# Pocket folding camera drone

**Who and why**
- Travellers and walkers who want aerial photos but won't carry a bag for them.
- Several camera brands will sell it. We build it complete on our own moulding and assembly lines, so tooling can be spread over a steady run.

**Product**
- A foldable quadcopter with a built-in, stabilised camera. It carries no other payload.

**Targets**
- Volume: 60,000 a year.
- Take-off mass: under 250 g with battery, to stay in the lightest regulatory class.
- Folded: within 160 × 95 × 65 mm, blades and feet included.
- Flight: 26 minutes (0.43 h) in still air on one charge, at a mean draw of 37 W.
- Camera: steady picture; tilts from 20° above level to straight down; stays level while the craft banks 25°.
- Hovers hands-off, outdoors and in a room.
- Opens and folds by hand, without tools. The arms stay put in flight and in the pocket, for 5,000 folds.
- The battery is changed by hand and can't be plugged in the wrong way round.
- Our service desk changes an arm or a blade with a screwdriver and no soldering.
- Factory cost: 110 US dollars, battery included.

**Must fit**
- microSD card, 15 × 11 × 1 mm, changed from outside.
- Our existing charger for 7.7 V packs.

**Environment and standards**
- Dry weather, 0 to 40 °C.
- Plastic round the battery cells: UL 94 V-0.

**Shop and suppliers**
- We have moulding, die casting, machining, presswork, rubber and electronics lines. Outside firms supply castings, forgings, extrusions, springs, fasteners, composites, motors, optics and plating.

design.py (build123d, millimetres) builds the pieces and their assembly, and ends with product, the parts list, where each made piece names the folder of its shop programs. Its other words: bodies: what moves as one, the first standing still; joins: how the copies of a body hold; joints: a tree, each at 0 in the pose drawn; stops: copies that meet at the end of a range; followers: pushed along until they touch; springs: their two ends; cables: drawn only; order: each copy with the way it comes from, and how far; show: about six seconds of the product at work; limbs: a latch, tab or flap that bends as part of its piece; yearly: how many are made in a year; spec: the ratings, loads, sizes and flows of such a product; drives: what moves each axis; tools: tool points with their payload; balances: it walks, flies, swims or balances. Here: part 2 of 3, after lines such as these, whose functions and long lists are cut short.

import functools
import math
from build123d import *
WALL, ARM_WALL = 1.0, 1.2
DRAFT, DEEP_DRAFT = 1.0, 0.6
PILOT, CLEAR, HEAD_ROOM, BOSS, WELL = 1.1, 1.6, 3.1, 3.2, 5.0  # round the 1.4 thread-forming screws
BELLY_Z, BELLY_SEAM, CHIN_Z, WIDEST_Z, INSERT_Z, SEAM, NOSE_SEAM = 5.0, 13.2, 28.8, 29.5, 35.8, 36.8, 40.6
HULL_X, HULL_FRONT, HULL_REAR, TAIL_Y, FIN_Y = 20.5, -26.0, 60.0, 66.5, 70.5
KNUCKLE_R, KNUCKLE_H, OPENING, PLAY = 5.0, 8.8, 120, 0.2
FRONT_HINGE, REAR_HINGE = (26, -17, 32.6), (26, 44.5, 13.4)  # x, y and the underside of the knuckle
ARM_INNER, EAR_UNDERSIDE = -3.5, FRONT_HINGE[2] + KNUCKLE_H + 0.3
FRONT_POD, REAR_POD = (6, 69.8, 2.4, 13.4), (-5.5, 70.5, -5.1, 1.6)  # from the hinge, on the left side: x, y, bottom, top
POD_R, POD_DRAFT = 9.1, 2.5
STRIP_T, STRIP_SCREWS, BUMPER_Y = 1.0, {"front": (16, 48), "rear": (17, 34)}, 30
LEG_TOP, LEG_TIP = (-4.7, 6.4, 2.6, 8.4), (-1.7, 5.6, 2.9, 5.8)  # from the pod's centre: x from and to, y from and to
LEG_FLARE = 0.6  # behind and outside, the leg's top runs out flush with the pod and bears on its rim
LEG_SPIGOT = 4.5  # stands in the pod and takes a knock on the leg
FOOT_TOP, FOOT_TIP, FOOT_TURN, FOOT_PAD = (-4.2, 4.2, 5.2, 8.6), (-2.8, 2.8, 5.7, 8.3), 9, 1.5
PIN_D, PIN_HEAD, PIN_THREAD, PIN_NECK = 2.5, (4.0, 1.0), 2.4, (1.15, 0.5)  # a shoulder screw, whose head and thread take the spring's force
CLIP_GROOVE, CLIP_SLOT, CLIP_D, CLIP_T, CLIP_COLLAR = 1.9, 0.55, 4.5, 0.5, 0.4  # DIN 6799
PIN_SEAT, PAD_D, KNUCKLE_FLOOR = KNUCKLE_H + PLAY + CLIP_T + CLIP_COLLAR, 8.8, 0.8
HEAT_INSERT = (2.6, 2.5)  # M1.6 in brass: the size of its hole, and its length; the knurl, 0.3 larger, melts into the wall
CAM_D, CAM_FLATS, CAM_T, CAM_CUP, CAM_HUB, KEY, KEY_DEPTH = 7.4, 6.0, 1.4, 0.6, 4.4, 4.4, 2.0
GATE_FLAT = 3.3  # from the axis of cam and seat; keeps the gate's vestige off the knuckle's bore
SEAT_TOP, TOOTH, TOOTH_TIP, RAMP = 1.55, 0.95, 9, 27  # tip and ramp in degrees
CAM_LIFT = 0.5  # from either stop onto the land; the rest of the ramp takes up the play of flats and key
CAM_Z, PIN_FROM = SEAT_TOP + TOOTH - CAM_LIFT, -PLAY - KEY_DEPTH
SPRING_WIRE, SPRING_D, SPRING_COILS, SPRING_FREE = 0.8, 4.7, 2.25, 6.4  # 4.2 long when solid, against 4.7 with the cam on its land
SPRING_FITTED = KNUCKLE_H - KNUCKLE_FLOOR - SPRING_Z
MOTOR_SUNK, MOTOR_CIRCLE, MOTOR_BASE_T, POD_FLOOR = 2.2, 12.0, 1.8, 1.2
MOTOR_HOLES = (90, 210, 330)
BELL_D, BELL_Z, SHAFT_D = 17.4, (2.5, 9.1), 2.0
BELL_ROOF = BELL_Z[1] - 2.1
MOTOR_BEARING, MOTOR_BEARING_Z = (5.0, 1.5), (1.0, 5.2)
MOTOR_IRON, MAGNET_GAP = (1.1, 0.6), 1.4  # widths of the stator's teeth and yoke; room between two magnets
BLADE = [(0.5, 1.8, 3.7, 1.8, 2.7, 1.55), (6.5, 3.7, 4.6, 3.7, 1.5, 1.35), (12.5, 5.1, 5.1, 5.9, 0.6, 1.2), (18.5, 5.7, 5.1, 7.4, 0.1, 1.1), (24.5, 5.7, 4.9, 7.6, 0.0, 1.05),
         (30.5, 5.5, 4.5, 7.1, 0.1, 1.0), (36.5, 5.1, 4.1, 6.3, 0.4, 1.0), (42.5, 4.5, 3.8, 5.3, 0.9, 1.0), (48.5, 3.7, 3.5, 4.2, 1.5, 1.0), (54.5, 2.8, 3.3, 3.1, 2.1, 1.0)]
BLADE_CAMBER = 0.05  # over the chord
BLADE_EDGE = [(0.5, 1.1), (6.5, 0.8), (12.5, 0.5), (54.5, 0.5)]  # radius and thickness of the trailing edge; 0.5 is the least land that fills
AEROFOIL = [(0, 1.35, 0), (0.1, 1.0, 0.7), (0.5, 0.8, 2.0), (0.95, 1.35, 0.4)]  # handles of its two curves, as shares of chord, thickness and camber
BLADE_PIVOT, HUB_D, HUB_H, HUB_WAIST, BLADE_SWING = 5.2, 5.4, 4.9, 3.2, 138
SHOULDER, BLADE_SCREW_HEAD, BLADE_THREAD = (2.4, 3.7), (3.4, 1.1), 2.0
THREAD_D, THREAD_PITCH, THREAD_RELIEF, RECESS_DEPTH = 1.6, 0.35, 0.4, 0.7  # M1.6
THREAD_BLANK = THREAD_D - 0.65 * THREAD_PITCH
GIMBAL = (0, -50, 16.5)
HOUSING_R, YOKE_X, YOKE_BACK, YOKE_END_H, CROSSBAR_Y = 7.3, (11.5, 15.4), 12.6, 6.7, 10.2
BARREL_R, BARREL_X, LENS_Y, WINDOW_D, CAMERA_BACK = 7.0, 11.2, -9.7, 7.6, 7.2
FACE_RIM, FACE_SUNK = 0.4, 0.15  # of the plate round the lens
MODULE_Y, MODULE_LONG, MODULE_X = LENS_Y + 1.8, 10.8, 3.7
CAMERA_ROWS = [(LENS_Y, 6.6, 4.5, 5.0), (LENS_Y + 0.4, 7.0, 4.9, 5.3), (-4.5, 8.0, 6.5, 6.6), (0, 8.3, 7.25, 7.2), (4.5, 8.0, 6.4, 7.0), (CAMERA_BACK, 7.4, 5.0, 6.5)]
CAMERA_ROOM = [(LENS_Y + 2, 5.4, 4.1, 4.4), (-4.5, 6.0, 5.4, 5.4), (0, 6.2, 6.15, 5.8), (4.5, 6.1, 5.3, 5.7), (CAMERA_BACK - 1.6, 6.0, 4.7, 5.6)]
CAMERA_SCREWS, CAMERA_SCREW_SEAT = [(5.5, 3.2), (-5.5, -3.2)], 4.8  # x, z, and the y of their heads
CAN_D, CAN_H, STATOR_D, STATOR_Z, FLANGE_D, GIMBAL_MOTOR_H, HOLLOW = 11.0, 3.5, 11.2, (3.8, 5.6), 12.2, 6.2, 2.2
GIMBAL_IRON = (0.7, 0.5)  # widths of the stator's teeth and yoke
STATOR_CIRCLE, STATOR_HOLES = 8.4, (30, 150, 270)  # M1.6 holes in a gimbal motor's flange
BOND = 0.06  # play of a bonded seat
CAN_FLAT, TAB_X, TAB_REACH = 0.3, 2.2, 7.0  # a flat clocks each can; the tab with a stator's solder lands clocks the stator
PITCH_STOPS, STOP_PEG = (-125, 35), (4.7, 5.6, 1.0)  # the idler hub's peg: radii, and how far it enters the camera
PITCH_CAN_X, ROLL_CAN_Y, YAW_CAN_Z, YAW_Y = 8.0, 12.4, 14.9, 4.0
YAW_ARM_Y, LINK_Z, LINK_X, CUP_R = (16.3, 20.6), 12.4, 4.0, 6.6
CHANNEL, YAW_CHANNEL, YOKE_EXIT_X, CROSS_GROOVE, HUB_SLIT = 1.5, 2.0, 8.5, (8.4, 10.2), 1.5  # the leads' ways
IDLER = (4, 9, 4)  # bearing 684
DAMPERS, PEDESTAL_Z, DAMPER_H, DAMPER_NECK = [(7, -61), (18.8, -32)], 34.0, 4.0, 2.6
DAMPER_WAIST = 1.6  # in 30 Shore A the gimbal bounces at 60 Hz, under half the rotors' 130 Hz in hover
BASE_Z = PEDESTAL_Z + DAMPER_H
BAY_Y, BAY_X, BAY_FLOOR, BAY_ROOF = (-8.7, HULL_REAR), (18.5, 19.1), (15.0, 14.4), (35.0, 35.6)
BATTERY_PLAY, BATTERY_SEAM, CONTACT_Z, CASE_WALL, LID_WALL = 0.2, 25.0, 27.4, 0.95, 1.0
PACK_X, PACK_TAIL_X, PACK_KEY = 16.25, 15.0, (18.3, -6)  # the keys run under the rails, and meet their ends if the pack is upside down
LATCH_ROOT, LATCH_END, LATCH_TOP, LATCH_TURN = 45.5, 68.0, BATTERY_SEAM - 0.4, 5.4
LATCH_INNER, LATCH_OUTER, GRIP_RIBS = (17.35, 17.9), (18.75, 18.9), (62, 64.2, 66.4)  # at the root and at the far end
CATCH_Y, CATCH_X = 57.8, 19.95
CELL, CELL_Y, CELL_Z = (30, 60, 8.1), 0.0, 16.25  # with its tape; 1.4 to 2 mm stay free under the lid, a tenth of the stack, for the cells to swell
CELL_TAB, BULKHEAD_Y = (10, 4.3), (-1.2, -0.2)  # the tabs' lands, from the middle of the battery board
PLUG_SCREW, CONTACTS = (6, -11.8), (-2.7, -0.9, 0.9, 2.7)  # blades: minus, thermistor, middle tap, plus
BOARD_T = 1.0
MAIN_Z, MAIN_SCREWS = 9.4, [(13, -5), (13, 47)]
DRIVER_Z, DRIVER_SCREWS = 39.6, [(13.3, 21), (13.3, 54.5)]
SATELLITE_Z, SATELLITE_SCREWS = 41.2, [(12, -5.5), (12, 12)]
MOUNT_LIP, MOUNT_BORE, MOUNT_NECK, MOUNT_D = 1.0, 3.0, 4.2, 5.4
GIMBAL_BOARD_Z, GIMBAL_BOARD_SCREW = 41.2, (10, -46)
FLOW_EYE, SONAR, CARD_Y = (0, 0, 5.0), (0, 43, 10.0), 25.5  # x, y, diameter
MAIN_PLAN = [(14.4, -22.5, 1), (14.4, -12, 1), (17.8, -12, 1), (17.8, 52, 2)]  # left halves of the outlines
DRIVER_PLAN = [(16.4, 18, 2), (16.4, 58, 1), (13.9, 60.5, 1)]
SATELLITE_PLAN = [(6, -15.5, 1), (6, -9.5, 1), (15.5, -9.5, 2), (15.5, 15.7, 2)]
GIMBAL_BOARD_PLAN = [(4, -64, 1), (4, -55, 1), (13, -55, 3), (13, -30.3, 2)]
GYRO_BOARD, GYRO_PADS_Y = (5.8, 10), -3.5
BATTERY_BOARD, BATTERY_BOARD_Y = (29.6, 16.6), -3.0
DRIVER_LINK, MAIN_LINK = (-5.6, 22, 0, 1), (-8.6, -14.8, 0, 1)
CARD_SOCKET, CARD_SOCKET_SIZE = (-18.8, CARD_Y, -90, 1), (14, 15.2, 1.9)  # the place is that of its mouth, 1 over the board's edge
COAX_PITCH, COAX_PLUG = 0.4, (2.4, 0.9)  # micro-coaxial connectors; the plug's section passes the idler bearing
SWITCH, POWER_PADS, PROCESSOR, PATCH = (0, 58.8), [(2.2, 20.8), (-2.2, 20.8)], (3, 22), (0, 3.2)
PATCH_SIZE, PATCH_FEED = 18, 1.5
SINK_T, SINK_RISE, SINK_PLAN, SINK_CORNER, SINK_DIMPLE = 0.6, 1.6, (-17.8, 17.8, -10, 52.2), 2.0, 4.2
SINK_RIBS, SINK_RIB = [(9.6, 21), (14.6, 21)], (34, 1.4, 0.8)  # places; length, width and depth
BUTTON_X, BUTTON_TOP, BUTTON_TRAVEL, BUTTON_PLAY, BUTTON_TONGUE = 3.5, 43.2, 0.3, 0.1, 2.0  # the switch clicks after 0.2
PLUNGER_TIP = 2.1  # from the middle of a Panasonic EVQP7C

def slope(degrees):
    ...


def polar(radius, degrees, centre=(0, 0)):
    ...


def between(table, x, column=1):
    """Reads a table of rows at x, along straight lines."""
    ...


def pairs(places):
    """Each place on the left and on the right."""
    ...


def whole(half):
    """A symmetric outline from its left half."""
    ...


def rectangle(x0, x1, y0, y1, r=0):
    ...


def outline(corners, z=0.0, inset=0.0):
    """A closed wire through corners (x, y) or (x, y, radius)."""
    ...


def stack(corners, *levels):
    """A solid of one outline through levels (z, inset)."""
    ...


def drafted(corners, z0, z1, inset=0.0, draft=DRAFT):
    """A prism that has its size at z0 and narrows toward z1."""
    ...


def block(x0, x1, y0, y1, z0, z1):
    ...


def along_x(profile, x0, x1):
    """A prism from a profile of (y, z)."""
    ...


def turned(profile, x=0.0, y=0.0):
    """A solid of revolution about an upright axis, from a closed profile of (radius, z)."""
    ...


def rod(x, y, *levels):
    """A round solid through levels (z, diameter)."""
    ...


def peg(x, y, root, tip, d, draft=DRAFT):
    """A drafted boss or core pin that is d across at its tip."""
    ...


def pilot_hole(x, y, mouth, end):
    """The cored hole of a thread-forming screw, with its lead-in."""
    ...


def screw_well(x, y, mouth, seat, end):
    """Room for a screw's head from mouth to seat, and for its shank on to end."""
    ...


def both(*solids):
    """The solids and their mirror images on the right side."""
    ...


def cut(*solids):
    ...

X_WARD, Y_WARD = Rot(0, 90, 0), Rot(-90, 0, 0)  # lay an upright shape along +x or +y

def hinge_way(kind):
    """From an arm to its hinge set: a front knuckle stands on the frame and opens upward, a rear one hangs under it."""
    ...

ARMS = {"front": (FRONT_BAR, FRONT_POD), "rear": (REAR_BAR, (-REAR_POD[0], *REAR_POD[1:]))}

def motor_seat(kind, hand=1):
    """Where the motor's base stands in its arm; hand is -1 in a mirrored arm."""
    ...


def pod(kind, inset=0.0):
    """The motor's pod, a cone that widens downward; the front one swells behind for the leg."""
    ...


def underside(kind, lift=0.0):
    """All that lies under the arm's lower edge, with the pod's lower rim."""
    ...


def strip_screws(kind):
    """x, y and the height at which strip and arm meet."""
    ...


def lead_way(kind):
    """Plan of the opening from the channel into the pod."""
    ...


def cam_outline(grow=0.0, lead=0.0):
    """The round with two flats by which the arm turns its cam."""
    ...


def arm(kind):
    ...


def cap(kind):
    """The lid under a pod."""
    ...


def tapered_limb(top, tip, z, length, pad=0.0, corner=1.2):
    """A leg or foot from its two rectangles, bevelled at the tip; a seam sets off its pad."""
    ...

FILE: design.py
@functools.cache
def strip(kind):
    """Closes the arm's channel; the rear one also caps the pod and carries the foot."""
    rows, (x, y, low, _) = ARMS[kind]
    plan = [(ARM_INNER + ARM_WALL, KNUCKLE_R + 0.4), (KNUCKLE_R - ARM_WALL, KNUCKLE_R + 0.4), *lead_way(kind)[2:]]
    with BuildPart() as part:
        add(stack(plan, (-10, 0.16), (10, 0.16)) & underside(kind, STRIP_T))
        cut(underside(kind))
        if kind == "front":
            cut(peg(x, y, -10, 10, 2 * POD_R - 0.9, 0))
        else:
            foot = Pos(x, y) * Rot(0, 0, FOOT_TURN)
            add([cap(kind), foot * tapered_limb(FOOT_TOP, FOOT_TIP, low, REAR_HINGE[2] + low, FOOT_PAD)])
            cut(foot * drafted(rectangle(FOOT_TIP[0] + 0.9, FOOT_TIP[1] - 0.9, 6.2, 7.2, 0.3), low + 2, low - 3.5, -0.1))
        for sx, sy, sz in strip_screws(kind):
            add(peg(sx, sy, sz - 1.4, sz, 4.3))
            cut(screw_well(sx, sy, sz - 3, sz - 1, sz + 1))
    return part.part


@functools.cache
def leg():
    x, y, low, _ = FRONT_POD
    with BuildPart() as spigot:
        add(pod("front", WALL + 0.12) & block(-30, 30, 40, 100, low + ARM_WALL, low + LEG_SPIGOT))
        cut(peg(x, y, low + 9, low, 2 * POD_R - 3.7), Pos(x, y) * drafted(rectangle(-3.25, 4.95, 0, 6.25, 1.0), low, low + 9, 0, -DRAFT))
    with BuildPart() as part:
        add([cap("front"), spigot.part])
        top = [side + LEG_FLARE * (k % 2) for k, side in enumerate(LEG_TOP)]
        add(Pos(x, y) * tapered_limb(top, LEG_TIP, low, FRONT_HINGE[2] + low, corner=1.4 + LEG_FLARE))
        add(peg(x, y, low + 0.5, low + STRIP_T + 0.8, WELL - 0.2))
        cut(screw_well(x, y, low - 1, low + 0.8, low + 3))
        inside = [outline(rectangle(-3.2, 4.9, 3.6, 6.2, 1.0), low + 2), outline(rectangle(-1.2, 4.7, 3.9, 5.5, 0.3), low - 22)]  # for the antenna
        cut(Pos(x, y) * Solid.make_loft(inside, ruled=True))
    return part.part


def mirrored(shape, plane=Plane.YZ):
    with BuildPart() as part:
        add(shape)
        mirror(about=plane, mode=Mode.REPLACE)
    return part.part


def make_left_front_arm():
    return arm("front")


def make_right_front_arm():
    return mirrored(arm("front"))


def make_right_rear_arm():
    return arm("rear")


def make_left_rear_arm():
    return mirrored(arm("rear"))


def make_left_front_strip():
    return strip("front")


def make_right_front_strip():
    return mirrored(strip("front"))


def make_right_rear_strip():
    return strip("rear")


def make_left_rear_strip():
    return mirrored(strip("rear"))


def make_left_leg():
    return leg()


def make_right_leg():
    return mirrored(leg())


# ---------------------------------------------------------------- Hinge sets

def lobes(tip_angle, root, tip):
    """Two opposite lobes of a face cam. Their ramps are ruled by radii, so that they bear over their whole width."""
    def sector(angle, z):
        return outline([polar(0.6, 90 - angle / 2), polar(7, 90 - angle / 2), polar(8, 90), polar(7, 90 + angle / 2), polar(0.6, 90 + angle / 2)], z)

    lobe = Solid.make_loft([sector(tip_angle + 2 * RAMP, root), sector(tip_angle, tip)], ruled=True)
    return [lobe, Rot(0, 0, 180) * lobe]


def make_cam_seat():
    """Keyed in a cover; the ramps at the ends of its two lands hold the arm folded and open. The cam's hub dips in between them."""
    with BuildPart() as seat:
        add([block(-5, 5, -5, 5, -PLAY, SEAT_TOP - TOOTH), *lobes(OPENING - TOOTH_TIP - 2 * RAMP * CAM_LIFT / TOOTH, SEAT_TOP - TOOTH, SEAT_TOP)])
        add(rod(0, 0, (-PLAY, CAM_D), (SEAT_TOP - 0.2, CAM_D - 0.05), (SEAT_TOP, CAM_D - 0.3)), mode=Mode.INTERSECT)
        add(drafted(rectangle(-GATE_FLAT, GATE_FLAT, -CAM_D, CAM_D), -PLAY, SEAT_TOP), mode=Mode.INTERSECT)
        cut(rod(0, 0, (SEAT_TOP - TOOTH, CAM_HUB + PLAY), (SEAT_TOP + 0.1, CAM_HUB + PLAY + 0.15)))
        add(stack(rectangle(-KEY / 2, KEY / 2, -KEY / 2, KEY / 2, 0.8), (PIN_FROM, 0.2), (PIN_FROM + 0.25, 0.01), (0, 0)))
        Cylinder(PIN_D / 2 + PLAY / 2, 10, mode=Mode.SUBTRACT)
    return seat.part


def make_cam():
    """Slides in the knuckle and turns with the arm. The spring stands in its cup, and the hub under it carries its force to two teeth; they bear far out, where the ramps slope 32 to 41 degrees."""
    reach = peg(0, 0, 0, -2, 2 * GATE_FLAT - 0.15)
    with BuildPart() as cam:
        extrude(Face(cam_outline()), CAM_T)
        add(drafted(rectangle(-CAM_D, CAM_D, -GATE_FLAT, GATE_FLAT), 0, CAM_T), mode=Mode.INTERSECT)
        add([tooth & reach for tooth in lobes(TOOTH_TIP, 0, -TOOTH)])
        add(rod(0, 0, (0, CAM_HUB), (-TOOTH, CAM_HUB - PLAY)))
        cut(rod(0, 0, (CAM_T - CAM_CUP, SPRING_D + 0.1), (CAM_T + 0.1, SPRING_D + 0.3)))
        Cylinder(PIN_D / 2 + PLAY / 2, 10, mode=Mode.SUBTRACT)
    return cam.part


def make_hinge_spring():
    with BuildPart() as spring:
        with BuildSketch():
            Circle(SPRING_D / 2)
            Circle(SPRING_D / 2 - SPRING_WIRE, mode=Mode.SUBTRACT)
        extrude(amount=SPRING_FITTED)
    return spring.part


def hinge_pin_profile(rolled=True):
    """Along z from its shoulder to its head; as headed, the tip is a plain blank and the clip has no groove."""
    r, long, (head, high), (neck, wide) = PIN_D / 2, PIN_SEAT - PIN_FROM, PIN_HEAD, PIN_NECK
    tip = [(THREAD_D / 2, -PIN_THREAD), (THREAD_D / 2, -wide), (neck / 2, -wide), (neck / 2, 0)] if rolled else [(THREAD_BLANK / 2, -PIN_THREAD), (THREAD_BLANK / 2, 0)]
    z0, z1 = CLIP_COLLAR, CLIP_COLLAR + CLIP_SLOT
    groove = [(r, z0), (CLIP_GROOVE / 2, z0), (CLIP_GROOVE / 2, z1), (r, z1)] * rolled
    return [(0, -PIN_THREAD), *tip, (r - 0.15, 0), (r, 0.15), *groove, (r, long), (head / 2, long), (head / 2, long + high - 0.2), (head / 2 - 0.2, long + high), (0, long + high)]


def make_hinge_pin():
    """Its shoulder seats on the insert, which frees the knuckle from the clip; a dry patch on the M1.6 thread locks it."""
    with BuildPart() as pin:
        with BuildSketch(Plane.XZ):
            Polygon(*hinge_pin_profile(), align=None)
        revolve(axis=Axis.Z)
        with BuildSketch(Plane.XY.offset(PIN_SEAT - PIN_FROM + PIN_HEAD[1])):
            Polygon(*cross_recess(), align=None)
        extrude(amount=-RECESS_DEPTH, mode=Mode.SUBTRACT)
    return pin.part


def make_hinge_clip():
    """Its mouth faces +x."""
    with BuildPart() as clip:
        with BuildSketch():
            Circle(CLIP_D / 2)
            Circle(CLIP_GROOVE / 2, mode=Mode.SUBTRACT)
            Polygon((0, -0.78), (0.55, -0.78), (2.5, -0.97), (2.5, 0.97), (0.55, 0.78), (0, 0.78), align=None, mode=Mode.SUBTRACT)
        extrude(amount=CLIP_T)
    return clip.part


def make_heat_insert():
    """Knurled, and melted into its boss."""
    d, long = HEAT_INSERT
    with BuildPart() as insert:
        add(turned([(THREAD_D / 2, -long), (d / 2, -long), (d / 2, 0), (THREAD_D / 2, 0)]))
    return insert.part


# ---------------------------------------------------------------- Rotors

def blade_edges(row):
    """Leading edge, middle and trailing edge of the camber line; the blade turns clockwise."""
    r, lead, lead_z, trail, trail_z, _ = row
    a, b = Vector(r, -lead, lead_z), Vector(r, trail, trail_z)
    return a, a + (b - a) * 0.45 + Vector(0, 0, BLADE_CAMBER * (lead + trail) * min(r / 10, 1)), b


def blade_section(row):
    """A cambered aerofoil with a round nose and a tapered tail."""
    a, m, b = blade_edges(row)
    camber, edge = m.Z - (a + (b - a) * 0.45).Z, Vector(0, 0, between(BLADE_EDGE, row[0]) / 2)
    upper, lower = ([a, *(a + (b - a) * s + Vector(0, 0, way * t * row[5] / 2 + c * camber) for s, t, c in AEROFOIL), b + edge * way] for way in (1, -1))
    return Wire([Edge.make_bezier(*upper), Edge.make_line(upper[-1], lower[-1]), Edge.make_bezier(*reversed(lower))])


@functools.cache
def make_clockwise_blade():
    with BuildPart() as blade:
        add(Solid.make_loft([blade_section(row) for row in BLADE]))
        add(turned([(0, 0), (HUB_D / 2 - 0.06, 0), (HUB_D / 2, HUB_WAIST), (HUB_D / 2 - 0.03, HUB_H, 0.45), (0, HUB_H)]))
        seat, bore, head = SHOULDER[1] - PLAY, SHOULDER[0] + PLAY, BLADE_SCREW_HEAD[0] + PLAY
        cut(rod(0, 0, (-1, bore), (seat - 0.2, bore), (seat, bore + 0.25), (seat, head), (HUB_H + 1, head + 0.1)))
    return blade.part


def make_anticlockwise_blade():
    return mirrored(make_clockwise_blade(), Plane.XZ)


def cross_recess(arm_length=1.1, half_width=0.28):
    a, w = arm_length, half_width
    return [(a, w), (w, w), (w, a), (-w, a), (-w, w), (-a, w), (-a, -w), (-w, -w), (-w, -a), (w, -a), (w, -w), (a, -w)]


def blade_screw_profile(thread_d=THREAD_D):
    (d, high), (head, thick) = SHOULDER, BLADE_SCREW_HEAD
    thread = [(thread_d / 2, -BLADE_THREAD), *([(thread_d / 2, -THREAD_PITCH), (THREAD_BLANK / 2, -THREAD_PITCH)] if thread_d > THREAD_BLANK else []), (THREAD_BLANK / 2, 0)]
    return [(0, -BLADE_THREAD), *thread, (d / 2, 0), (d / 2, high), (head / 2, high), (head / 2, high + thick - 0.25), (head / 2 - 0.25, high + thick), (0, high + thick)]


def make_blade_screw():
    """M1.6 shoulder screw: it seats on the bell and leaves the blade free; a dry patch on the thread locks it."""
    with BuildPart() as screw:
        with BuildSketch(Plane.XZ):
            Polygon(*blade_screw_profile(), align=None)
        revolve(axis=Axis.Z)
        with BuildSketch(Plane.XY.offset(SHOULDER[1] + BLADE_SCREW_HEAD[1])):
            Polygon(*cross_recess(), align=None)
        extrude(amount=-RECESS_DEPTH, mode=Mode.SUBTRACT)
    return screw.part


def make_motor_base():
    """Three lobes with M1.6 holes, and the bearing tube."""
    with BuildPart() as base:
        with BuildSketch():
            Circle(4.2)
            with PolarLocations(MOTOR_CIRCLE / 4, 3, MOTOR_HOLES[0]):
                SlotCenterToCenter(MOTOR_CIRCLE / 2, 3.2)
        extrude(amount=MOTOR_BASE_T)
        add(rod(0, 0, (MOTOR_BASE_T, 6.2), (MOTOR_BEARING_Z[1] + MOTOR_BEARING[1], 6.2)))
        d, wide = MOTOR_BEARING
        cut(rod(0, 0, (-1, d), (MOTOR_BEARING_Z[0] + wide, d), (MOTOR_BEARING_Z[0] + wide, d - 0.8), (MOTOR_BEARING_Z[1], d - 0.8), (MOTOR_BEARING_Z[1], d), (9, d)))
        with PolarLocations(MOTOR_CIRCLE / 2, 3, MOTOR_HOLES[0]):
            Cylinder(0.8, 10, mode=Mode.SUBTRACT)
    return base.part


def wound_stator(bore, outer, z0, z1, teeth, iron, coil):
    """A laminated star with a coil on each tooth."""
    tooth, yoke = iron
    with BuildPart() as stator:
        with BuildSketch(Plane.XY.offset(z0)):
            Circle(outer / 2)
            Circle(outer / 2 - 0.5, mode=Mode.SUBTRACT)
            with PolarLocations(outer / 2, teeth, 180 / teeth):
                Rectangle(2, 0.7, mode=Mode.SUBTRACT)
            with PolarLocations((bore + outer) / 4, teeth):
                Rectangle((outer - bore) / 2 - 0.4, tooth)
            Circle(bore / 2 + yoke)
            Circle(bore / 2, mode=Mode.SUBTRACT)
        extrude(amount=z1 - z0)
        if coil:
            with BuildSketch(Plane.YZ.offset(bore / 2 + 0.9)) as turns:
                with Locations((0, (z0 + z1) / 2)):
                    SlotOverall(z1 - z0 + 2 * coil, 1.9, rotation=90)
            one = extrude(amount=(outer - bore) / 2 - 1.55, mode=Mode.PRIVATE)
            add([Rot(0, 0, k * 360 / teeth) * one for k in range(teeth)])
    return stator.part


def make_motor_stator():
    return wound_stator(6.2, 14.6, 2.9, 5.9, 12, MOTOR_IRON, 0.7)


def make_motor_bearing():
    with BuildPart() as bearing:
        d, wide = MOTOR_BEARING
        add(turned([(SHAFT_D / 2, 0), (1.4, 0), (1.4, 0.1), (2.1, 0.1), (2.1, 0), (d / 2, 0), (d / 2, wide), (2.1, wide), (2.1, wide - 0.1), (1.4, wide - 0.1), (1.4, wide), (SHAFT_D / 2, wide)]))
    return bearing.part


def make_motor_bell():
    """With its shaft and retaining ring, cooling holes and two M1.6 holes for the blades."""
    r, (low, top) = BELL_D / 2, BELL_Z
    with BuildPart() as bell:
        shaft, inner = SHAFT_D / 2 - 0.01, MOTOR_BEARING_Z[1] + MOTOR_BEARING[1] + 0.02
        add(turned([(0, 0.3), (shaft, 0.3), (shaft, 0.55), (1.6, 0.55), (1.6, MOTOR_BEARING_Z[0] - 0.02), (shaft, MOTOR_BEARING_Z[0] - 0.02), (shaft, inner), (1.4, inner), (1.4, BELL_ROOF),
                    (r - 0.5, BELL_ROOF), (r - 0.5, low), (r, low), (r, top, 0.6), (1.2, top), (1.0, top - 0.2), (0, top - 0.2)]))
        with Locations(*(polar(5.3, a) for a in (60, 120, 240, 300))):
            with Locations((0, 0, top)):
                Hole(2.15, 2.5)
        with Locations((BLADE_PIVOT, 0, top), (-BLADE_PIVOT, 0, top)):
            CounterBoreHole(THREAD_D / 2, THREAD_D / 2 + 0.1, THREAD_RELIEF, 2.5)
    return bell.part


def make_motor_magnet_ring():
    with BuildPart() as magnets:
        with BuildSketch(Plane.XY.offset(2.6)):
            Circle(BELL_D / 2 - 0.5)
            Circle(7.5, mode=Mode.SUBTRACT)
            with PolarLocations(7.5, 14):
                Rectangle(1.1, MAGNET_GAP, mode=Mode.SUBTRACT)
        extrude(amount=3.6)
    return magnets.part


# ---------------------------------------------------------------- Gimbal

ROLL_SEAT = Y_WARD * Pos(0, 0, ROLL_CAN_Y) * Rot(0, 0, 180)  # the roll motor's tab points up


def side_outline(inset=0.0):
    """A side housing with its arm, as (y, z)."""
    r, back, high = HOUSING_R - inset, YOKE_BACK - inset, YOKE_END_H - inset
    top, bottom = polar(r, 87), polar(r, -87)
    return Wire([Edge.make_three_point_arc(top, (-r, 0), bottom), *Wire.make_polygon([bottom, (back - 0.8, -high), (back, 0.8 - high), (back, high - 0.8), (back - 0.8, high), top], close=False).edges()])


def side_prism(x0, x1, inset0=0.0, inset1=0.0):
    return Solid.make_loft([Plane.YZ.offset(x0) * side_outline(inset0), Plane.YZ.offset(x1) * side_outline(inset1)], ruled=True)


def stator_seat(start, end):
    """The stepped bore for a gimbal motor's stator, along z as the motor's own sizes run."""
    return rod(0, 0, (start, STATOR_D + BOND), (STATOR_Z[1] - 0.2, STATOR_D + BOND), (STATOR_Z[1], STATOR_D + 0.4), (STATOR_Z[1], FLANGE_D + 0.2), (end, FLANGE_D + 0.3))


def can_seat(end):
    """The bore for a gimbal motor's rotor can, along z from its floor, with the can's flat. Only the floor is glued, far from the motor's running gap."""
    flat = CAN_FLAT - (CAN_D + BOND) / 2
    bore = rod(0, 0, (0, CAN_D + BOND), (end - 0.3, CAN_D + BOND), (end, CAN_D + 0.5), (end + 0.1, CAN_D + 0.5))
    return bore - along_x([(-9, -1), (flat, -1), (flat, end - 0.3), (flat - 0.4, end + 0.2), (-9, end + 0.2)], -9, 9)


def stator_tab(top, play=0.0):
    return block(-TAB_X - play, TAB_X + play, 5, TAB_REACH + 2 * play, STATOR_Z[1] - play, top)


def yoke_pockets():
    """What the left side core forms: the motor's seat, the notch for its tab, and the leads' channel, which runs out on the yoke's back."""
    seat, floor = X_WARD * Pos(0, 0, PITCH_CAN_X), PITCH_CAN_X + STATOR_Z[1] - 0.2
    return [seat * stator_seat(YOKE_X[0] - PITCH_CAN_X - 0.2, 8), seat * stator_tab(9, BOND), block(floor, 17, TAB_REACH + 0.1, CROSSBAR_Y + 1.2, -4.5, 4.5),
            block(YOKE_EXIT_X, 17, CROSSBAR_Y + 1, YOKE_BACK + 1, -CHANNEL, CHANNEL)]


def fork_room():
    return Y_WARD * drafted(rectangle(-YOKE_X[0] - 0.05, YOKE_X[0] + 0.05, -12, 12), -HOUSING_R - 1, CROSSBAR_Y, 0, 0.5)


def make_roll_yoke():
    with BuildPart() as yoke:
        add(side_prism(-YOKE_X[1], YOKE_X[1]))
        cut(fork_room())
        add(Y_WARD * peg(0, 0, YOKE_BACK - 0.5, ROLL_CAN_Y + 3.2, 2 * CUP_R - 0.1))
        cut(ROLL_SEAT * can_seat(3.2), Y_WARD * rod(0, 0, (9, 5), (14, 4.9)))
        cut(*both(*yoke_pockets()))
    return yoke.part


def make_side_cover():
    """Built on the left side; the right one is the same piece turned over."""
    x = YOKE_X[1]
    with BuildPart() as cover:
        add(Solid.make_loft([Plane.YZ.offset(s) * side_outline(i) for s, i in ((x, 0), (x + 0.65, 0.02), (x + WALL, 0.4))], ruled=True))
        add(X_WARD * rod(0, 0, (x + 0.5, 5.4), (x + WALL + 0.45, 4.2)))
        add(Plane.YZ * stack(rectangle(0, 9, -1.1, 1.1, 0.6), (x + 0.5, -0.2), (x + WALL + 0.35, 0.25)))
        add([Plane.YZ * drafted(rectangle(7.2, CROSSBAR_Y + 1.1, z, z + 0.9), x + 0.2, x - 0.9) for z in (-4.4, 3.5)])  # ribs that locate it
    return cover.part


def hub_slit():
    """The camera's leads are laid into the idler hub through it, with their plugs on."""
    return drafted(rectangle(-HUB_SLIT / 2, HUB_SLIT / 2, 0, TAB_REACH + 0.5), -1.5, GIMBAL_MOTOR_H + 1, 0, -DEEP_DRAFT)


def make_idler_hub():
    """Carries the camera's right side on a hollow pin; its peg runs in a half ring of the camera and stops the pitch. Along z as a gimbal motor."""
    bore, _, wide = IDLER
    tip = BARREL_X - wide - PITCH_CAN_X - 0.2
    with BuildPart() as hub:
        add(turned([(HOLLOW / 2, tip), (bore / 2 - 0.25, tip), (bore / 2 - 0.02, tip + 0.3), (bore / 2 - 0.02, tip + wide + 0.22), (2.7, tip + wide + 0.22), (2.7, STATOR_Z[0]), (STATOR_D / 2, STATOR_Z[0]),
                    (STATOR_D / 2, STATOR_Z[1]), (FLANGE_D / 2, STATOR_Z[1]), (FLANGE_D / 2, GIMBAL_MOTOR_H + 0.2), (4.6, GIMBAL_MOTOR_H + 0.2), (4.5, STATOR_Z[0] + 1.1), (HOLLOW / 2 + 0.4, STATOR_Z[0] + 1.1), (HOLLOW / 2 + 0.06, STATOR_Z[0] + 0.6)]))
        add(stator_tab(GIMBAL_MOTOR_H + 0.2))
        (r0, r1, deep), end = STOP_PEG, BARREL_X - PITCH_CAN_X
        peg_ring = turned([(r0, STATOR_Z[0]), (r0, end - deep), (r1, end - deep), (r1, STATOR_Z[0])])
        add(peg_ring & stack([(0, 0), *(polar(9, angle) for angle in (-PITCH_STOPS[0], 180 - PITCH_STOPS[1]))], (0, 0), (5, 0)))
        cut(hub_slit())
    return hub.part


def yaw_back_outline():
    """The ring and upright of the yaw arm, seen from behind, as (x, z)."""
    r = HOUSING_R - 0.1
    z = math.sqrt(r * r - LINK_X ** 2)
    return Wire([Edge.make_three_point_arc((-LINK_X, z), (0, -r), (LINK_X, z)),
                 *Wire.make_polygon([(LINK_X, z), (LINK_X - 0.12, YAW_CAN_Z), (0.12 - LINK_X, YAW_CAN_Z), (-LINK_X, z)], close=False).edges()])


def yaw_arm_pockets():
    """What the rear core forms: the roll motor's seat, the notch for its tab, the leads' channel and the groove by which they enter from both sides."""
    floor = ROLL_CAN_Y + GIMBAL_MOTOR_H
    return [ROLL_SEAT * stator_seat(YAW_ARM_Y[0] - ROLL_CAN_Y - 0.2, 9), ROLL_SEAT * stator_tab(9, BOND),
            block(-YAW_CHANNEL, YAW_CHANNEL, floor, 22, 4, YAW_CAN_Z + 1), block(-LINK_X - 0.5, LINK_X + 0.5, floor, 22, *CROSS_GROOVE)]


def make_yaw_arm():
    with BuildPart() as part:
        extrude(Plane.XZ.offset(-YAW_ARM_Y[0]) * Face(yaw_back_outline()), YAW_ARM_Y[1] - YAW_ARM_Y[0], dir=(0, 1, 0))
        cut(along_x([(YAW_ARM_Y[0] - 1, -9), (YAW_ARM_Y[0] + 0.2, -9), (YAW_ARM_Y[0], LINK_Z), (YAW_ARM_Y[0] - 1, LINK_Z)], -9, 9))
        add(drafted(rectangle(0.1 - LINK_X, LINK_X - 0.1, YAW_Y, YAW_ARM_Y[0] + 1), LINK_Z, YAW_CAN_Z))
        add(peg(0, YAW_Y, LINK_Z, YAW_CAN_Z + 3.2, 2 * CUP_R - 0.15))
        cut(Pos(0, YAW_Y, YAW_CAN_Z) * can_seat(3.2))
        cut(drafted(rectangle(-YAW_CHANNEL, YAW_CHANNEL, YAW_Y + CUP_R + 0.5, 22), YAW_CAN_Z + 1, LINK_Z + 0.9, -0.06))
        cut(peg(0, YAW_Y, YAW_CAN_Z + 1, LINK_Z + 1.1, 8.6))
        cut(*yaw_arm_pockets())
    return part.part


def make_yaw_cap():
    """Closes the back of the yaw arm."""
    y = YAW_ARM_Y[1]
    with BuildPart() as part:
        extrude(Plane.XZ.offset(-y) * Face(yaw_back_outline()), WALL, dir=(0, 1, 0))
        lip = turned([(5.2, y + 0.2), (FLANGE_D / 2 + 0.05, y + 0.2), (FLANGE_D / 2 + 0.03, y - 0.6), (FLANGE_D / 2 - 0.2, y - 0.9), (5.25, y - 0.9)])
        add(Y_WARD * lip - block(-TAB_X - PLAY, TAB_X + PLAY, y - 2, y + 1, 0, 8))
    return part.part


def snout_section(y, x, z, corner):
    """Flat above and below, bowed at the sides."""
    return Plane.XZ.offset(-y) * Wire([Edge.make_line((-corner, z), (corner, z)), Edge.make_three_point_arc((corner, z), (x, 0), (corner, -z)),
                                       Edge.make_line((corner, -z), (-corner, -z)), Edge.make_three_point_arc((-corner, -z), (-x, 0), (-corner, z))])


def snout(rows, inset=0.0):
    return Solid.make_loft([snout_section(y, x - inset, z - inset, corner - 0.75 * inset) for y, x, z, corner in rows], ruled=True)


def camera_half(way):
    """The housing's outside before (-1) or behind (+1) the pitch axis, with the seats of rotor and bearing."""
    with BuildPart() as part:
        add(snout(CAMERA_ROWS))
        add(X_WARD * rod(0, 0, (-BARREL_X, 2 * BARREL_R - 0.6), (0.3 - BARREL_X, 2 * BARREL_R), (BARREL_X - 0.3, 2 * BARREL_R), (BARREL_X, 2 * BARREL_R - 0.6)))
        cut(block(-20, 20, 0, -20 * way, -20, 20))
        cut(snout(CAMERA_ROOM))
        bore = IDLER[1] + BOND
        cut(X_WARD * rod(0, 0, (5, 8), (9, 8)), X_WARD * rod(0, 0, (-9, bore - 1.4), (-5, bore - 1.4)))
        for x, z in CAMERA_SCREWS:  # screw bosses
            collar = [(CAMERA_SCREW_SEAT - 1.2, 3.5), (CAMERA_SCREW_SEAT - 1.2, WELL), (9, WELL + 0.1)] if way > 0 else [(-9, 3.6)]
            add(Y_WARD * rod(x, -z, (0, 3.4), *collar) & snout(CAMERA_ROWS[1:], 0.4))
        cut(X_WARD * Pos(0, 0, PITCH_CAN_X) * can_seat(BARREL_X - PITCH_CAN_X))
        cut(X_WARD * rod(0, 0, (-BARREL_X - 0.1, bore + 0.4), (0.2 - BARREL_X, bore), (IDLER[2] - BARREL_X, bore)))
        _, reach, deep = STOP_PEG
        cut(X_WARD * peg(0, 0, -BARREL_X - 0.1, deep + PLAY - BARREL_X, 2 * (reach + PLAY)) & block(-20, 0, -9, 9, -9, 0))
    return part.part


def make_camera_front():
    with BuildPart() as front:
        add(camera_half(-1))
        cut(Y_WARD * rod(0, 0, (LENS_Y - 1, WINDOW_D + 0.16), (LENS_Y + 0.9, WINDOW_D + 0.1), (LENS_Y + 0.9, 6.8), (LENS_Y + 1.4, 5.0), (MODULE_Y, 5.0), (MODULE_Y, 7.1), (LENS_Y + 4, 7.2)))
        cut(snout([(y, *CAMERA_ROWS[0][1:]) for y in (LENS_Y - 1, LENS_Y + FACE_SUNK)], FACE_RIM))
        ribs = both(*(Y_WARD * drafted(rectangle(1.4, 2.5, way * (MODULE_X + BOND), way * 8), 0, LENS_Y + 1, 0, -0.5) for way in (1, -1)))  # they hold the module level
        add([rib & snout(CAMERA_ROWS[1:], 0.4) for rib in ribs])
        cut(*(Y_WARD * pilot_hole(x, -z, 0, -3.8) for x, z in CAMERA_SCREWS))
    return front.part


def make_camera_back():
    with BuildPart() as back:
        add(camera_half(1))
        cut(*(Y_WARD * screw_well(x, -z, CAMERA_BACK + 1, CAMERA_SCREW_SEAT, -1) for x, z in CAMERA_SCREWS))
        (x, z), r = CAMERA_SCREWS[0], HEAD_ROOM / 2 + 0.1
        corner = Y_WARD * drafted([(x - r, r - z, 1.5), (PITCH_CAN_X - 0.1, r - z), (PITCH_CAN_X - 0.1, -9), (x - r, -9)], CAMERA_BACK + 1, CAMERA_SCREW_SEAT + 0.9)
        cut(corner, Rot(0, 180, 0) * corner)  # the wells open at the corners
        cut(*(Y_WARD * drafted(rectangle(x - 0.55, x + 0.55, -7, 7), CAMERA_BACK + 1, CAMERA_BACK - 0.6) for x in (-2.2, 0, 2.2)))  # cooling ribs
    return back.part


def make_lens_window():
    with BuildPart() as window:
        Cylinder(WINDOW_D / 2, 0.6, align=(Align.CENTER, Align.CENTER, Align.MIN))
    return window.part


def make_camera_module():
    """Lens, holder and sensor board; it looks along z."""
    with BuildPart() as module:
        add(rod(0, 0, (-6, 7.04), (-0.2, 7.04), (0, 6.6)))
        cut(rod(0, 0, (-0.6, 2.6), (0.1, 5.0)))
        add([block(-MODULE_X, MODULE_X, -MODULE_X, MODULE_X, 0.8 - MODULE_LONG, -6), block(-MODULE_X, MODULE_X, -4.8, 4.8, -MODULE_LONG, 0.8 - MODULE_LONG)])
    return module.part


def make_gimbal_rotor():
    """Can, magnet ring and hollow shaft; along z from the can's closed end."""
    r = CAN_D / 2
    with BuildPart() as rotor:
        add(turned([(HOLLOW / 2, 0), (r - 0.2, 0), (r, 0.2), (r, CAN_H), (r - 0.8, CAN_H), (r - 0.8, 0.5), (1.8, 0.5), (1.8, 0.78), (1.49, 0.78), (1.49, 5.62), (1.8, 5.62), (1.8, 6.0), (HOLLOW / 2, 6.0)]))
        cut(block(-r, r, -r, CAN_FLAT - r, 0, CAN_H))
    return rotor.part


def make_gimbal_stator():
    """Flanged base, bearing tube and toothed core."""
    with BuildPart() as stator:
        add(turned([(2.5, 0.8), (3.0, 0.8), (3.0, STATOR_Z[0]), (STATOR_D / 2 - 0.2, STATOR_Z[0]), (STATOR_D / 2, STATOR_Z[0] + 0.2), (STATOR_D / 2, STATOR_Z[1]), (FLANGE_D / 2, STATOR_Z[1]),
                    (FLANGE_D / 2, GIMBAL_MOTOR_H), (2.5, GIMBAL_MOTOR_H), (2.5, 4.1), (2.2, 4.1), (2.2, 2.3), (2.5, 2.3)]))
        add(stator_tab(GIMBAL_MOTOR_H))
        with Locations(*((*polar(STATOR_CIRCLE / 2, a), GIMBAL_MOTOR_H) for a in STATOR_HOLES)):
            Hole(THREAD_D / 2, GIMBAL_MOTOR_H - STATOR_Z[0])
        add(wound_stator(5.8, 9.0, 1.0, 3.0, 9, GIMBAL_IRON, 0))
    return stator.part


def make_gimbal_bearing():
    with BuildPart() as bearing:
        add(turned([(1.5, 0), (2.5, 0), (2.5, 1.5), (1.5, 1.5)]))
    return bearing.part


def make_gimbal_base():
    """Hangs the gimbal on the dampers and carries its board; in the body's coordinates."""
    (fx, fy), (rx, ry) = DAMPERS
    yaw, top = GIMBAL[1] + YAW_Y, BASE_Z + WALL
    seat = Pos(0, yaw, GIMBAL[2] + YAW_CAN_Z)
    with BuildPart() as base:
        add(drafted(whole([(fx + 3, fy - 3, 2.6), (fx + 3.4, fy + 6, 2), (13, yaw - 3, 3), (13, ry - 6, 3), (rx + 3, ry - 2.6, 2), (rx + 3, ry + 3, 2.6), (9, ry + 3, 2), (6, ry - 3, 2)]), BASE_Z, top))
        add(peg(0, yaw, BASE_Z + 0.2, GIMBAL[2] + YAW_CAN_Z + STATOR_Z[0] + 0.1, 2 * HOUSING_R - 0.2))
        cut(seat * rod(0, 0, (3, FLANGE_D + 0.7), (STATOR_Z[0] + 0.1, FLANGE_D + 0.7), (STATOR_Z[0] + 0.4, FLANGE_D + 0.25), (GIMBAL_MOTOR_H, FLANGE_D + PLAY)))
        cut(*(seat * rod(*polar(STATOR_CIRCLE / 2, a), (5, THREAD_D + PLAY), (9, THREAD_D + PLAY)) for a in STATOR_HOLES))
        cut(seat * block(-TAB_X - PLAY, TAB_X + PLAY, 5, 9, 3, GIMBAL_MOTOR_H))  # for the stator's tab
        for x, y in pairs([GIMBAL_BOARD_SCREW]):
            add(rod(x, y, (BASE_Z - 0.8, BOSS - 0.1), (BASE_Z, BOSS), (GIMBAL_BOARD_Z, BOSS - 0.1)))
            cut(pilot_hole(x, y, GIMBAL_BOARD_Z, BASE_Z - 1))
        cut(*(rod(x, y, (BASE_Z - 1, DAMPER_NECK), (top + 1, DAMPER_NECK)) for x, y in pairs(DAMPERS)))
    return base.part


def make_damper():
    """A waisted silicone post with a knob at each end that is pulled through its hole."""
    n, h = DAMPER_NECK / 2, DAMPER_H
    half = [(0, -WALL - 1.1), (0.9, -WALL - 1.1), (1.85, -WALL - 0.3), (1.85, -WALL), (n, -WALL), (n, 0), (2.4, 0), (2.4, 0.5), (DAMPER_WAIST / 2, 0.8, 0.4)]
    with BuildPart() as damper:
        add(turned(half + [(r, h - z, *round_off) for r, z, *round_off in reversed(half)]))
    return damper.part

# ---------------------------------------------------------------- Battery

def battery_body(inset=0.0, flange=False):
    """The pack's outside, a wedge like its bay; inset gives the room inside. The lid's flange closes the mouth and stops the pack."""
    at = lambda size, y: between(list(zip(BAY_Y, size)), y)
    tail = [(PACK_X, HULL_REAR + 0.1), (HULL_X - 0.2, HULL_REAR + 0.1, 0.4), (16.6, TAIL_Y, 2)] if flange else [(PACK_X, HULL_REAR - 0.5), (PACK_TAIL_X, TAIL_Y, 2.5)]
    plan = whole([(PACK_X, BAY_Y[0] + 0.7, 1.5), *tail])
    lean = 12 * slope(DEEP_DRAFT)
    gap = BATTERY_PLAY + inset
    wedge = [(y, at(BAY_FLOOR, y) + gap) for y in (-10, 70)] + [(y, at(BAY_ROOF, y) - gap) for y in (70, -10)]
    return stack(plan, (BATTERY_SEAM - 12, inset + lean), (BATTERY_SEAM, inset), (BATTERY_SEAM + 12, inset + lean)) & along_x(wedge, -30, 30)


def battery_floor(y):
    return between(list(zip(BAY_Y, BAY_FLOOR)), y) + BATTERY_PLAY


def bulkhead(root):
    """The wall between cells and board, from the seam to the floor or roof, with slots for the tabs; its ribs and two guides hold the board."""
    (y0, y1), back, way = BULKHEAD_Y, BATTERY_BOARD_Y + 0.2, math.copysign(1, root - BATTERY_SEAM)
    x, z = CELL_TAB
    wall = drafted(whole([(5.6, y0), (5.6, back), (6.6, back), (6.6, y0), (13.9, y0), (13.9, back), (PACK_X - 0.5, back), (PACK_X - 0.5, y1)]), BATTERY_SEAM, root, 0, -0.5)
    slots = both(drafted(rectangle(x - 2.7, x + 2.7, y0 - 1, y1 + 1), BATTERY_SEAM - way, BATTERY_SEAM + way * (z + 1)))
    front = BATTERY_BOARD_Y - BOARD_T - 0.15
    return [wall - slots, *both(drafted(rectangle(13.9, PACK_X - 0.5, front - 1.15, front), root, BATTERY_SEAM + way * 4, -0.05, 0.5))]


def latch():
    """The left leaf, outside the case's wall, with its catch and ribbed pad. Pinching both pads with 4 N frees the pack and gives the grip to draw it."""
    outer, pad = LATCH_OUTER[1], HULL_X - 0.3
    catch = [(outer - 0.05, CATCH_Y - 3), (CATCH_X, CATCH_Y - 0.5), (CATCH_X, CATCH_Y), (outer, CATCH_Y)]
    ribs = [(pad + rise, y + along) for y in GRIP_RIBS for rise, along in ((0, -0.7), (0.6, -0.35), (0.6, 0.35), (0, 0.7))]
    plan = [(PACK_X - 0.5, LATCH_ROOT - 2.4), (LATCH_OUTER[0] - 1, LATCH_ROOT - 2.4), (LATCH_OUTER[0], LATCH_ROOT - 1), *catch, (outer, HULL_REAR + 0.4), (pad, HULL_REAR + 0.7), *ribs,
            (pad, LATCH_END, 0.6), (LATCH_INNER[1], LATCH_END, 0.6), (LATCH_INNER[0], LATCH_ROOT, 0.5), (PACK_X - 0.5, LATCH_ROOT)]
    return drafted(plan, LATCH_TOP, battery_floor(LATCH_ROOT) + 0.4, 0, 0.55)


def make_battery_case():
    low, (key_x, key_y) = battery_floor(0) + 0.4, PACK_KEY
    with BuildPart() as case:
        add(battery_body() & block(-30, 30, -20, 80, 0, BATTERY_SEAM))
        cut(battery_body(CASE_WALL))
        add(bulkhead(low))
        add(both(*(block(x, x + 3.5, CELL_Y + 3, CELL_Y + CELL[1] - 2, low - 0.1, CELL_Z) for x in (2, 9))))  # lands for the cells' tape
        key = [(PACK_X - 0.5, key_y), (key_x - 1, key_y), (key_x, key_y + 1.2), (key_x, key_y + 2.2), (PACK_X - 0.5, key_y + 2.2)]
        add(both(latch(), drafted(key, BATTERY_SEAM, low, 0, DEEP_DRAFT)))
        x, y, front = PACK_TAIL_X - 0.55, CELL_Y + CELL[1] + 0.6, BAY_Y[0] + LID_WALL + 0.8  # tongues that locate the lid, each on a rib
        for tongue, rib in (((x - 1, x, y, y + 2.6), (x - 1, x + 2, y, y + 2.6)), ((8, 12.5, front, front + 1), (8, 12.5, front - 2, front + 1))):
            add(both(stack(rectangle(*tongue), (BATTERY_SEAM, 0), (BATTERY_SEAM + 0.7, 0.02), (BATTERY_SEAM + 1, 0.2)),
                     (drafted(rectangle(*rib), BATTERY_SEAM, BELLY_SEAM, 0, -DEEP_DRAFT) & battery_body(0.4)).solid()))
    return case.part


def contact_window():
    return drafted(rectangle(-4.2, 4.2, BAY_Y[0] - 1, BAY_Y[0] + 3), BATTERY_SEAM - 1, CONTACT_Z + 2.4, -0.1)


def make_battery_lid():
    with BuildPart() as lid:
        add(battery_body(flange=True) & block(-30, 30, -20, 80, BATTERY_SEAM, 50))
        cut(battery_body(LID_WALL), contact_window())
        add(bulkhead(BAY_ROOF[0] - 0.7))
    return lid.part


def make_cell():
    with BuildPart() as cell:
        with BuildSketch(Plane.XZ):
            with Locations((0, CELL[2] / 2)):
                RectangleRounded(CELL[0], CELL[2], 1.5)
        extrude(amount=-CELL[1])
    return cell.part


def make_battery_socket():
    with BuildPart() as socket:
        add(block(-4, 4, -2.2, 2.2, 0, 3.9))
        cut(*(block(x - 0.26, x + 0.26, -1.4, 1.4, 0.4, 4) for x in CONTACTS))
    return socket.part


def make_battery_plug():
    x, y = PLUG_SCREW
    with BuildPart() as plug:
        add([block(-x - 1.8, x + 1.8, y - 1.8, y + 1.8, SEAM, SEAM + 1.2), block(-4, 4, y - 1, y + 1.8, CONTACT_Z - 2.4, SEAM)])
        add([block(c - 0.23, c + 0.23, y, BATTERY_BOARD_Y - BOARD_T - 0.8, CONTACT_Z - 1.2, CONTACT_Z + 1.2) for c in CONTACTS])
        with Locations((x, y, SEAM + 1.2), (-x, y, SEAM + 1.2)):
            Hole(CLEAR / 2, 1.2)
    return plug.part


# ---------------------------------------------------------------- Boards and what they carry

def board(plan, holes=(), d=CLEAR):
    with BuildPart() as pcb:
        extrude(Face(outline(plan)), BOARD_T, dir=(0, 0, 1))
        for x, y in holes:
            cut(rod(x, y, (-1, d), (2, d)))
    return pcb.part


def make_main_board():
    return board(whole(MAIN_PLAN), pairs(MAIN_SCREWS))


def make_driver_board():
    return board(whole(DRIVER_PLAN), pairs(DRIVER_SCREWS))


def make_satellite_board():
    return board(whole(SATELLITE_PLAN), pairs(SATELLITE_SCREWS), MOUNT_NECK)


def make_gimbal_board():
    return board(whole(GIMBAL_BOARD_PLAN), pairs([GIMBAL_BOARD_SCREW]))


def make_gyro_board():
    wide, high = GYRO_BOARD
    return board(rectangle(-wide / 2, wide / 2, -high / 2, high / 2, 0.5))


def make_battery_board():
    wide, high = BATTERY_BOARD
    return board(rectangle(-wide / 2, wide / 2, -high / 2, high / 2, 1))


def make_board_mount():
    """A silicone grommet in the satellite board."""
    with BuildPart() as mount:
        half = [(MOUNT_BORE / 2, -MOUNT_LIP), (MOUNT_D / 2 - 0.3, -MOUNT_LIP), (MOUNT_D / 2, -0.3), (MOUNT_D / 2, 0), (MOUNT_NECK / 2, 0)]
        add(turned(half + [(r, BOARD_T - z) for r, z in reversed(half)]))
    return mount.part


def plug_outline(width):
    """Keyed by its two shoulders."""
    x = width / 2 - 0.55
    return whole([(x - 0.4, -2.3), (x - 0.4, -1.7), (x, -1.7), (x, 1.5)])


def socket(width):
    """A header that is mated from above; the leads leave toward -y."""
    with BuildPart() as header:
        add(block(-width / 2, width / 2, -2.3, 2.1, 0, 1.4))
        cut(stack(plug_outline(width), (0.3, 0), (1.5, 0)))
    return header.part


def plug(width):
    with BuildPart() as housing:
        add(stack(plug_outline(width), (0.3, -0.01), (1.55, -0.01)))
    return housing.part


def coax_outline(width):
    """Keyed by its two shoulders."""
    x, y = width / 2 - 0.4, COAX_PLUG[0] / 2
    return whole([(x - 0.4, -y), (x - 0.4, 0.5 - y), (x, 0.5 - y), (x, y)])


def coax_socket(width):
    """A micro-coaxial header that is mated from above; the leads leave toward -y."""
    with BuildPart() as header:
        add(block(-width / 2, width / 2, -COAX_PLUG[0] / 2, COAX_PLUG[0] / 2 + 0.4, 0, 0.9))
        cut(stack(coax_outline(width), (0.3, 0), (1, 0)))
    return header.part


def coax_plug(width):
    with BuildPart() as housing:
        add(stack(coax_outline(width), (0.3, -0.01), (0.3 + COAX_PLUG[1], -0.01)))
    return housing.part


def make_flex_socket():
    with BuildPart() as part:
        add(block(-5.6, 5.6, -1.9, 1.9, 0, 1.0))
        cut(block(-4.8, 4.8, -2, 0.6, 0.35, 0.65))
    return part.part


def make_card_socket():
    """Push-push, for a microSD card; the mouth faces -y, and a locked card stands out by about 1."""
    wide, long, high = CARD_SOCKET_SIZE
    with BuildPart() as part:
        add(block(-wide / 2, wide / 2, 0, long, 0, high))
        cut(block(-5.65, 5.65, -1, long - 0.4, 0.4, 1.5))
    return part.part


def make_antenna_socket():
    """U.FL receptacle with the lead's plug on it."""
    with BuildPart() as part:
        add([block(-1.3, 1.3, -1.3, 1.3, 0, 0.35), rod(0, 0, (0.35, 2.0), (0.7, 2.0), (0.7, 2.7), (2.0, 2.7))])
    return part.part


def make_antenna():
    with BuildPart() as strip_board:
        Box(5, 0.6, 20, align=(Align.CENTER, Align.CENTER, Align.MIN))
    return strip_board.part


def make_patch_antenna():
    with BuildPart() as patch:
        with BuildSketch():
            RectangleRounded(PATCH_SIZE, PATCH_SIZE, 1.2)
        extrude(amount=4)
        add(rod(0, PATCH_FEED, (4, 2), (4.4, 1.2)))
    return patch.part


def make_processor():
    with BuildPart() as chip:
        Box(11, 11, 1.2, align=(Align.CENTER, Align.CENTER, Align.MIN))
    return chip.part


def make_thermal_pad():
    """Squeezed from 0.5 to 0.4 between processor and heat sink."""
    with BuildPart() as pad:
        Box(10, 10, 0.5, align=(Align.CENTER, Align.CENTER, Align.MIN))
    return pad.part


def make_flow_sensor():
    with BuildPart() as sensor:
        add([block(-3, 3, -3, 3, 0, 1.2), rod(0, 0, (1.2, FLOW_EYE[2]), (4, FLOW_EYE[2] - 0.2))])
        cut(rod(0, 0, (3.4, 1.2), (4.1, 3)))
    return sensor.part


def make_sonar():
    with BuildPart() as sonar:
        add(rod(0, 0, (0, SONAR[2]), (4.1, SONAR[2])))
        cut(rod(0, 0, (3.7, 8), (4.2, 8.6)))
    return sonar.part


def make_heat_sink():
    """Its four dimples stand on the main board; ribs stiffen it and add surface."""
    t, rise = SINK_T, SINK_RISE
    with BuildPart() as sink:
        with BuildSketch():
            add(Face(outline(rectangle(*SINK_PLAN, SINK_CORNER))))
            for x, y, d in (FLOW_EYE, SONAR):
                with Locations((x, y)):
                    Circle(d / 2 + 1, mode=Mode.SUBTRACT)
        extrude(amount=t)
        for x, y in pairs(MAIN_SCREWS):
            add(rod(x, y, (t, SINK_DIMPLE + 2 * rise), (t + rise, SINK_DIMPLE)))
            cut(rod(x, y, (0, SINK_DIMPLE + 2 * rise), (rise, SINK_DIMPLE), (rise, CLEAR), (5, CLEAR)))
        long, wide, deep = SINK_RIB
        for x, y in pairs(SINK_RIBS):
            rib = rectangle(x - wide / 2, x + wide / 2, y - long / 2, y + long / 2, t)
            add(stack(rib, (0, -deep), (-deep, 0)))
            cut(stack(rib, (t, -deep), (t - deep, 0)))
    return sink.part


def make_power_switch():
    with BuildPart() as switch:
        add(block(-1.75, 1.75, -1.45, 1.45, 0, 1.35))
        cut(block(-0.87, 0.87, 0.6, 1.5, 0.28, 1.12))
    return switch.part


def make_switch_plunger():
    with BuildPart() as plunger:
        add(block(-0.85, 0.85, 0.6 + BUTTON_TRAVEL, PLUNGER_TIP, 0.3, 1.1))
    return plunger.part


def make_power_button():
    """Clear, so that the status lamp shows through it. It slides on the frame's shelf with its tongue in a slot; its flange lies behind the cover's wall
    and its stem against the switch's plunger; the stem's heel stops on the board's edge. Along z from the tail wall's inside."""
    low, top, stem = SEAM + PLAY, BUTTON_TOP, SWITCH[1] + PLUNGER_TIP - (TAIL_Y - WALL)
    flange = whole([(BUTTON_X + 1.1, -top - 0.4, 0.5), (BUTTON_X + 1.1, -low), (BUTTON_TONGUE, -low), (BUTTON_TONGUE, 1.2 - low, 0.4)])
    with BuildPart() as button:
        add(drafted(flange, -BUTTON_PLAY, -BUTTON_PLAY - WALL))
        add(drafted(rectangle(-BUTTON_X, BUTTON_X, -top, -low - 0.05, 0.8), -BUTTON_PLAY, WALL + 0.9))
        add(drafted(rectangle(-1, 1, -(DRIVER_Z + BOARD_T + 1.7), -low, 0.4), -0.5, DRIVER_PLAN[-1][1] + BUTTON_TRAVEL - (TAIL_Y - WALL), 0, DEEP_DRAFT))
        cut(block(-2, 2, -top, -(DRIVER_Z + BOARD_T), stem - 1, stem))
    return button.part


def tapping_screw(length, flange=0):
    with BuildPart() as screw:
        add(rod(0, 0, (-length, 0.3), (1.12 - length, 1.4), (0, 1.4), (0, 2.7), (0.67, 2.7), (1.16, 1.9)))
        if flange:
            add(rod(0, 0, (0, flange), (0.3, flange)))
        cut(stack(cross_recess(0.75, 0.16), (0.55, 0), (1.2, 0)))
    return screw.part


def make_motor_screw():
    """With a dry locking patch."""
    with BuildPart() as screw:
        add(rod(0, 0, (-3, 1.2), (-2.8, 1.6), (0, 1.6), (0, 3.2), (0.58, 3.2), (1.3, 2.0)))
        cut(stack(cross_recess(0.8, 0.18), (0.6, 0), (1.4, 0)))
    return screw.part


def make_idler_bearing():
    bore, outside, wide = IDLER
    with BuildPart() as bearing:
        add(turned([(bore / 2, 0), (2.8, 0), (2.8, 0.3), (3.8, 0.3), (3.8, 0), (outside / 2, 0), (outside / 2, wide), (3.8, wide), (3.8, wide - 0.3), (2.8, wide - 0.3), (2.8, wide), (bore / 2, wide)]))
    return bearing.part


# ---------------------------------------------------------------- Places

CORNERS = {"left front": ("front", 1), "right front": ("front", -1), "left rear": ("rear", 1), "right rear": ("rear", -1)}
# As stowed: the turn of each bell in its pod, and of its two blades
STOWED = {"left front": (24, -103, -99), "right front": (0, -85, -80), "left rear": (42, -90, -87), "right rear": (-42, -93, -90)}
OVER = Rot(180, 0, 0)


def hand(corner):
    """+1 for an arm as built, whose rotor turns clockwise; -1 for a mirrored one."""
    kind, side = CORNERS[corner]
    return side if kind == "front" else -side


def swing(corner):
    """+1 if the arm opens anticlockwise, seen from above."""
    return -hand(corner)


def arm_place(corner):
    kind, side = CORNERS[corner]
    x, y, z = FRONT_HINGE if kind == "front" else REAR_HINGE
    return Pos(side * x, y, z) * Rot(0, 0, 0 if kind == "front" else 180)


def on_arm(corner, x, y, z):
    return arm_place(corner) * Pos(hand(corner) * x, y, z)


def hinge_place(corner, turn=0):
    return arm_place(corner) * Rot(0, 0, turn) * hinge_way(CORNERS[corner][0])


def motor_place(corner):
    return arm_place(corner) * motor_seat(CORNERS[corner][0], hand(corner))


def bell_place(corner):
    return motor_place(corner) * Rot(0, 0, STOWED[corner][0])


def pivot_place(corner, k):
    return bell_place(corner) * Pos(BLADE_PIVOT * (1, -1)[k], 0, BELL_Z[1])


def blade_place(corner, k):
    return pivot_place(corner, k) * Rot(0, 0, STOWED[corner][1 + k] - STOWED[corner][0])


def blade_opening(corner, k):
    """The turn that sets a stowed blade straight out."""
    return (STOWED[corner][0] + 180 * k - STOWED[corner][1 + k] + 180) % 360 - 180


def blade_hinge(corner, k):
    """Range of a blade, and what must open before it: the blade with the shorter way swings out first."""
    own, other = blade_opening(corner, k), blade_opening(corner, 1 - k)
    if abs(own) < abs(other):
        return sorted((0, own + math.copysign(BLADE_SWING, own))), {}
    return [own - BLADE_SWING, own + BLADE_SWING], {f"{corner} blade {2 - k}": other}


def on_board(z, x, y, turn=0, face=1):
    return Pos(x, y, z + BOARD_T * (face > 0)) * Rot(0, 0, turn) * Rot(0, 180 * (face < 0), 0)


FRONT, REAR = list(CORNERS)[:2], list(CORNERS)[2:]
AT_GIMBAL = Pos(*GIMBAL)
GIMBAL_MOTORS = [AT_GIMBAL * Pos(0, YAW_Y, YAW_CAN_Z), AT_GIMBAL * ROLL_SEAT, AT_GIMBAL * X_WARD * Pos(0, 0, PITCH_CAN_X)]  # yaw, roll, pitch
AT_IDLER = AT_GIMBAL * Rot(0, -90, 0)
AT_GYRO = AT_GIMBAL * Pos(0, MODULE_Y + MODULE_LONG) * Y_WARD
AT_BATTERY_BOARD = Pos(0, BATTERY_BOARD_Y, BATTERY_SEAM) * Rot(90, 0, 0)
AT_SWITCH = on_board(DRIVER_Z, *SWITCH)
LINK_PLACES = [on_board(DRIVER_Z, *DRIVER_LINK), on_board(MAIN_Z, *MAIN_LINK)]
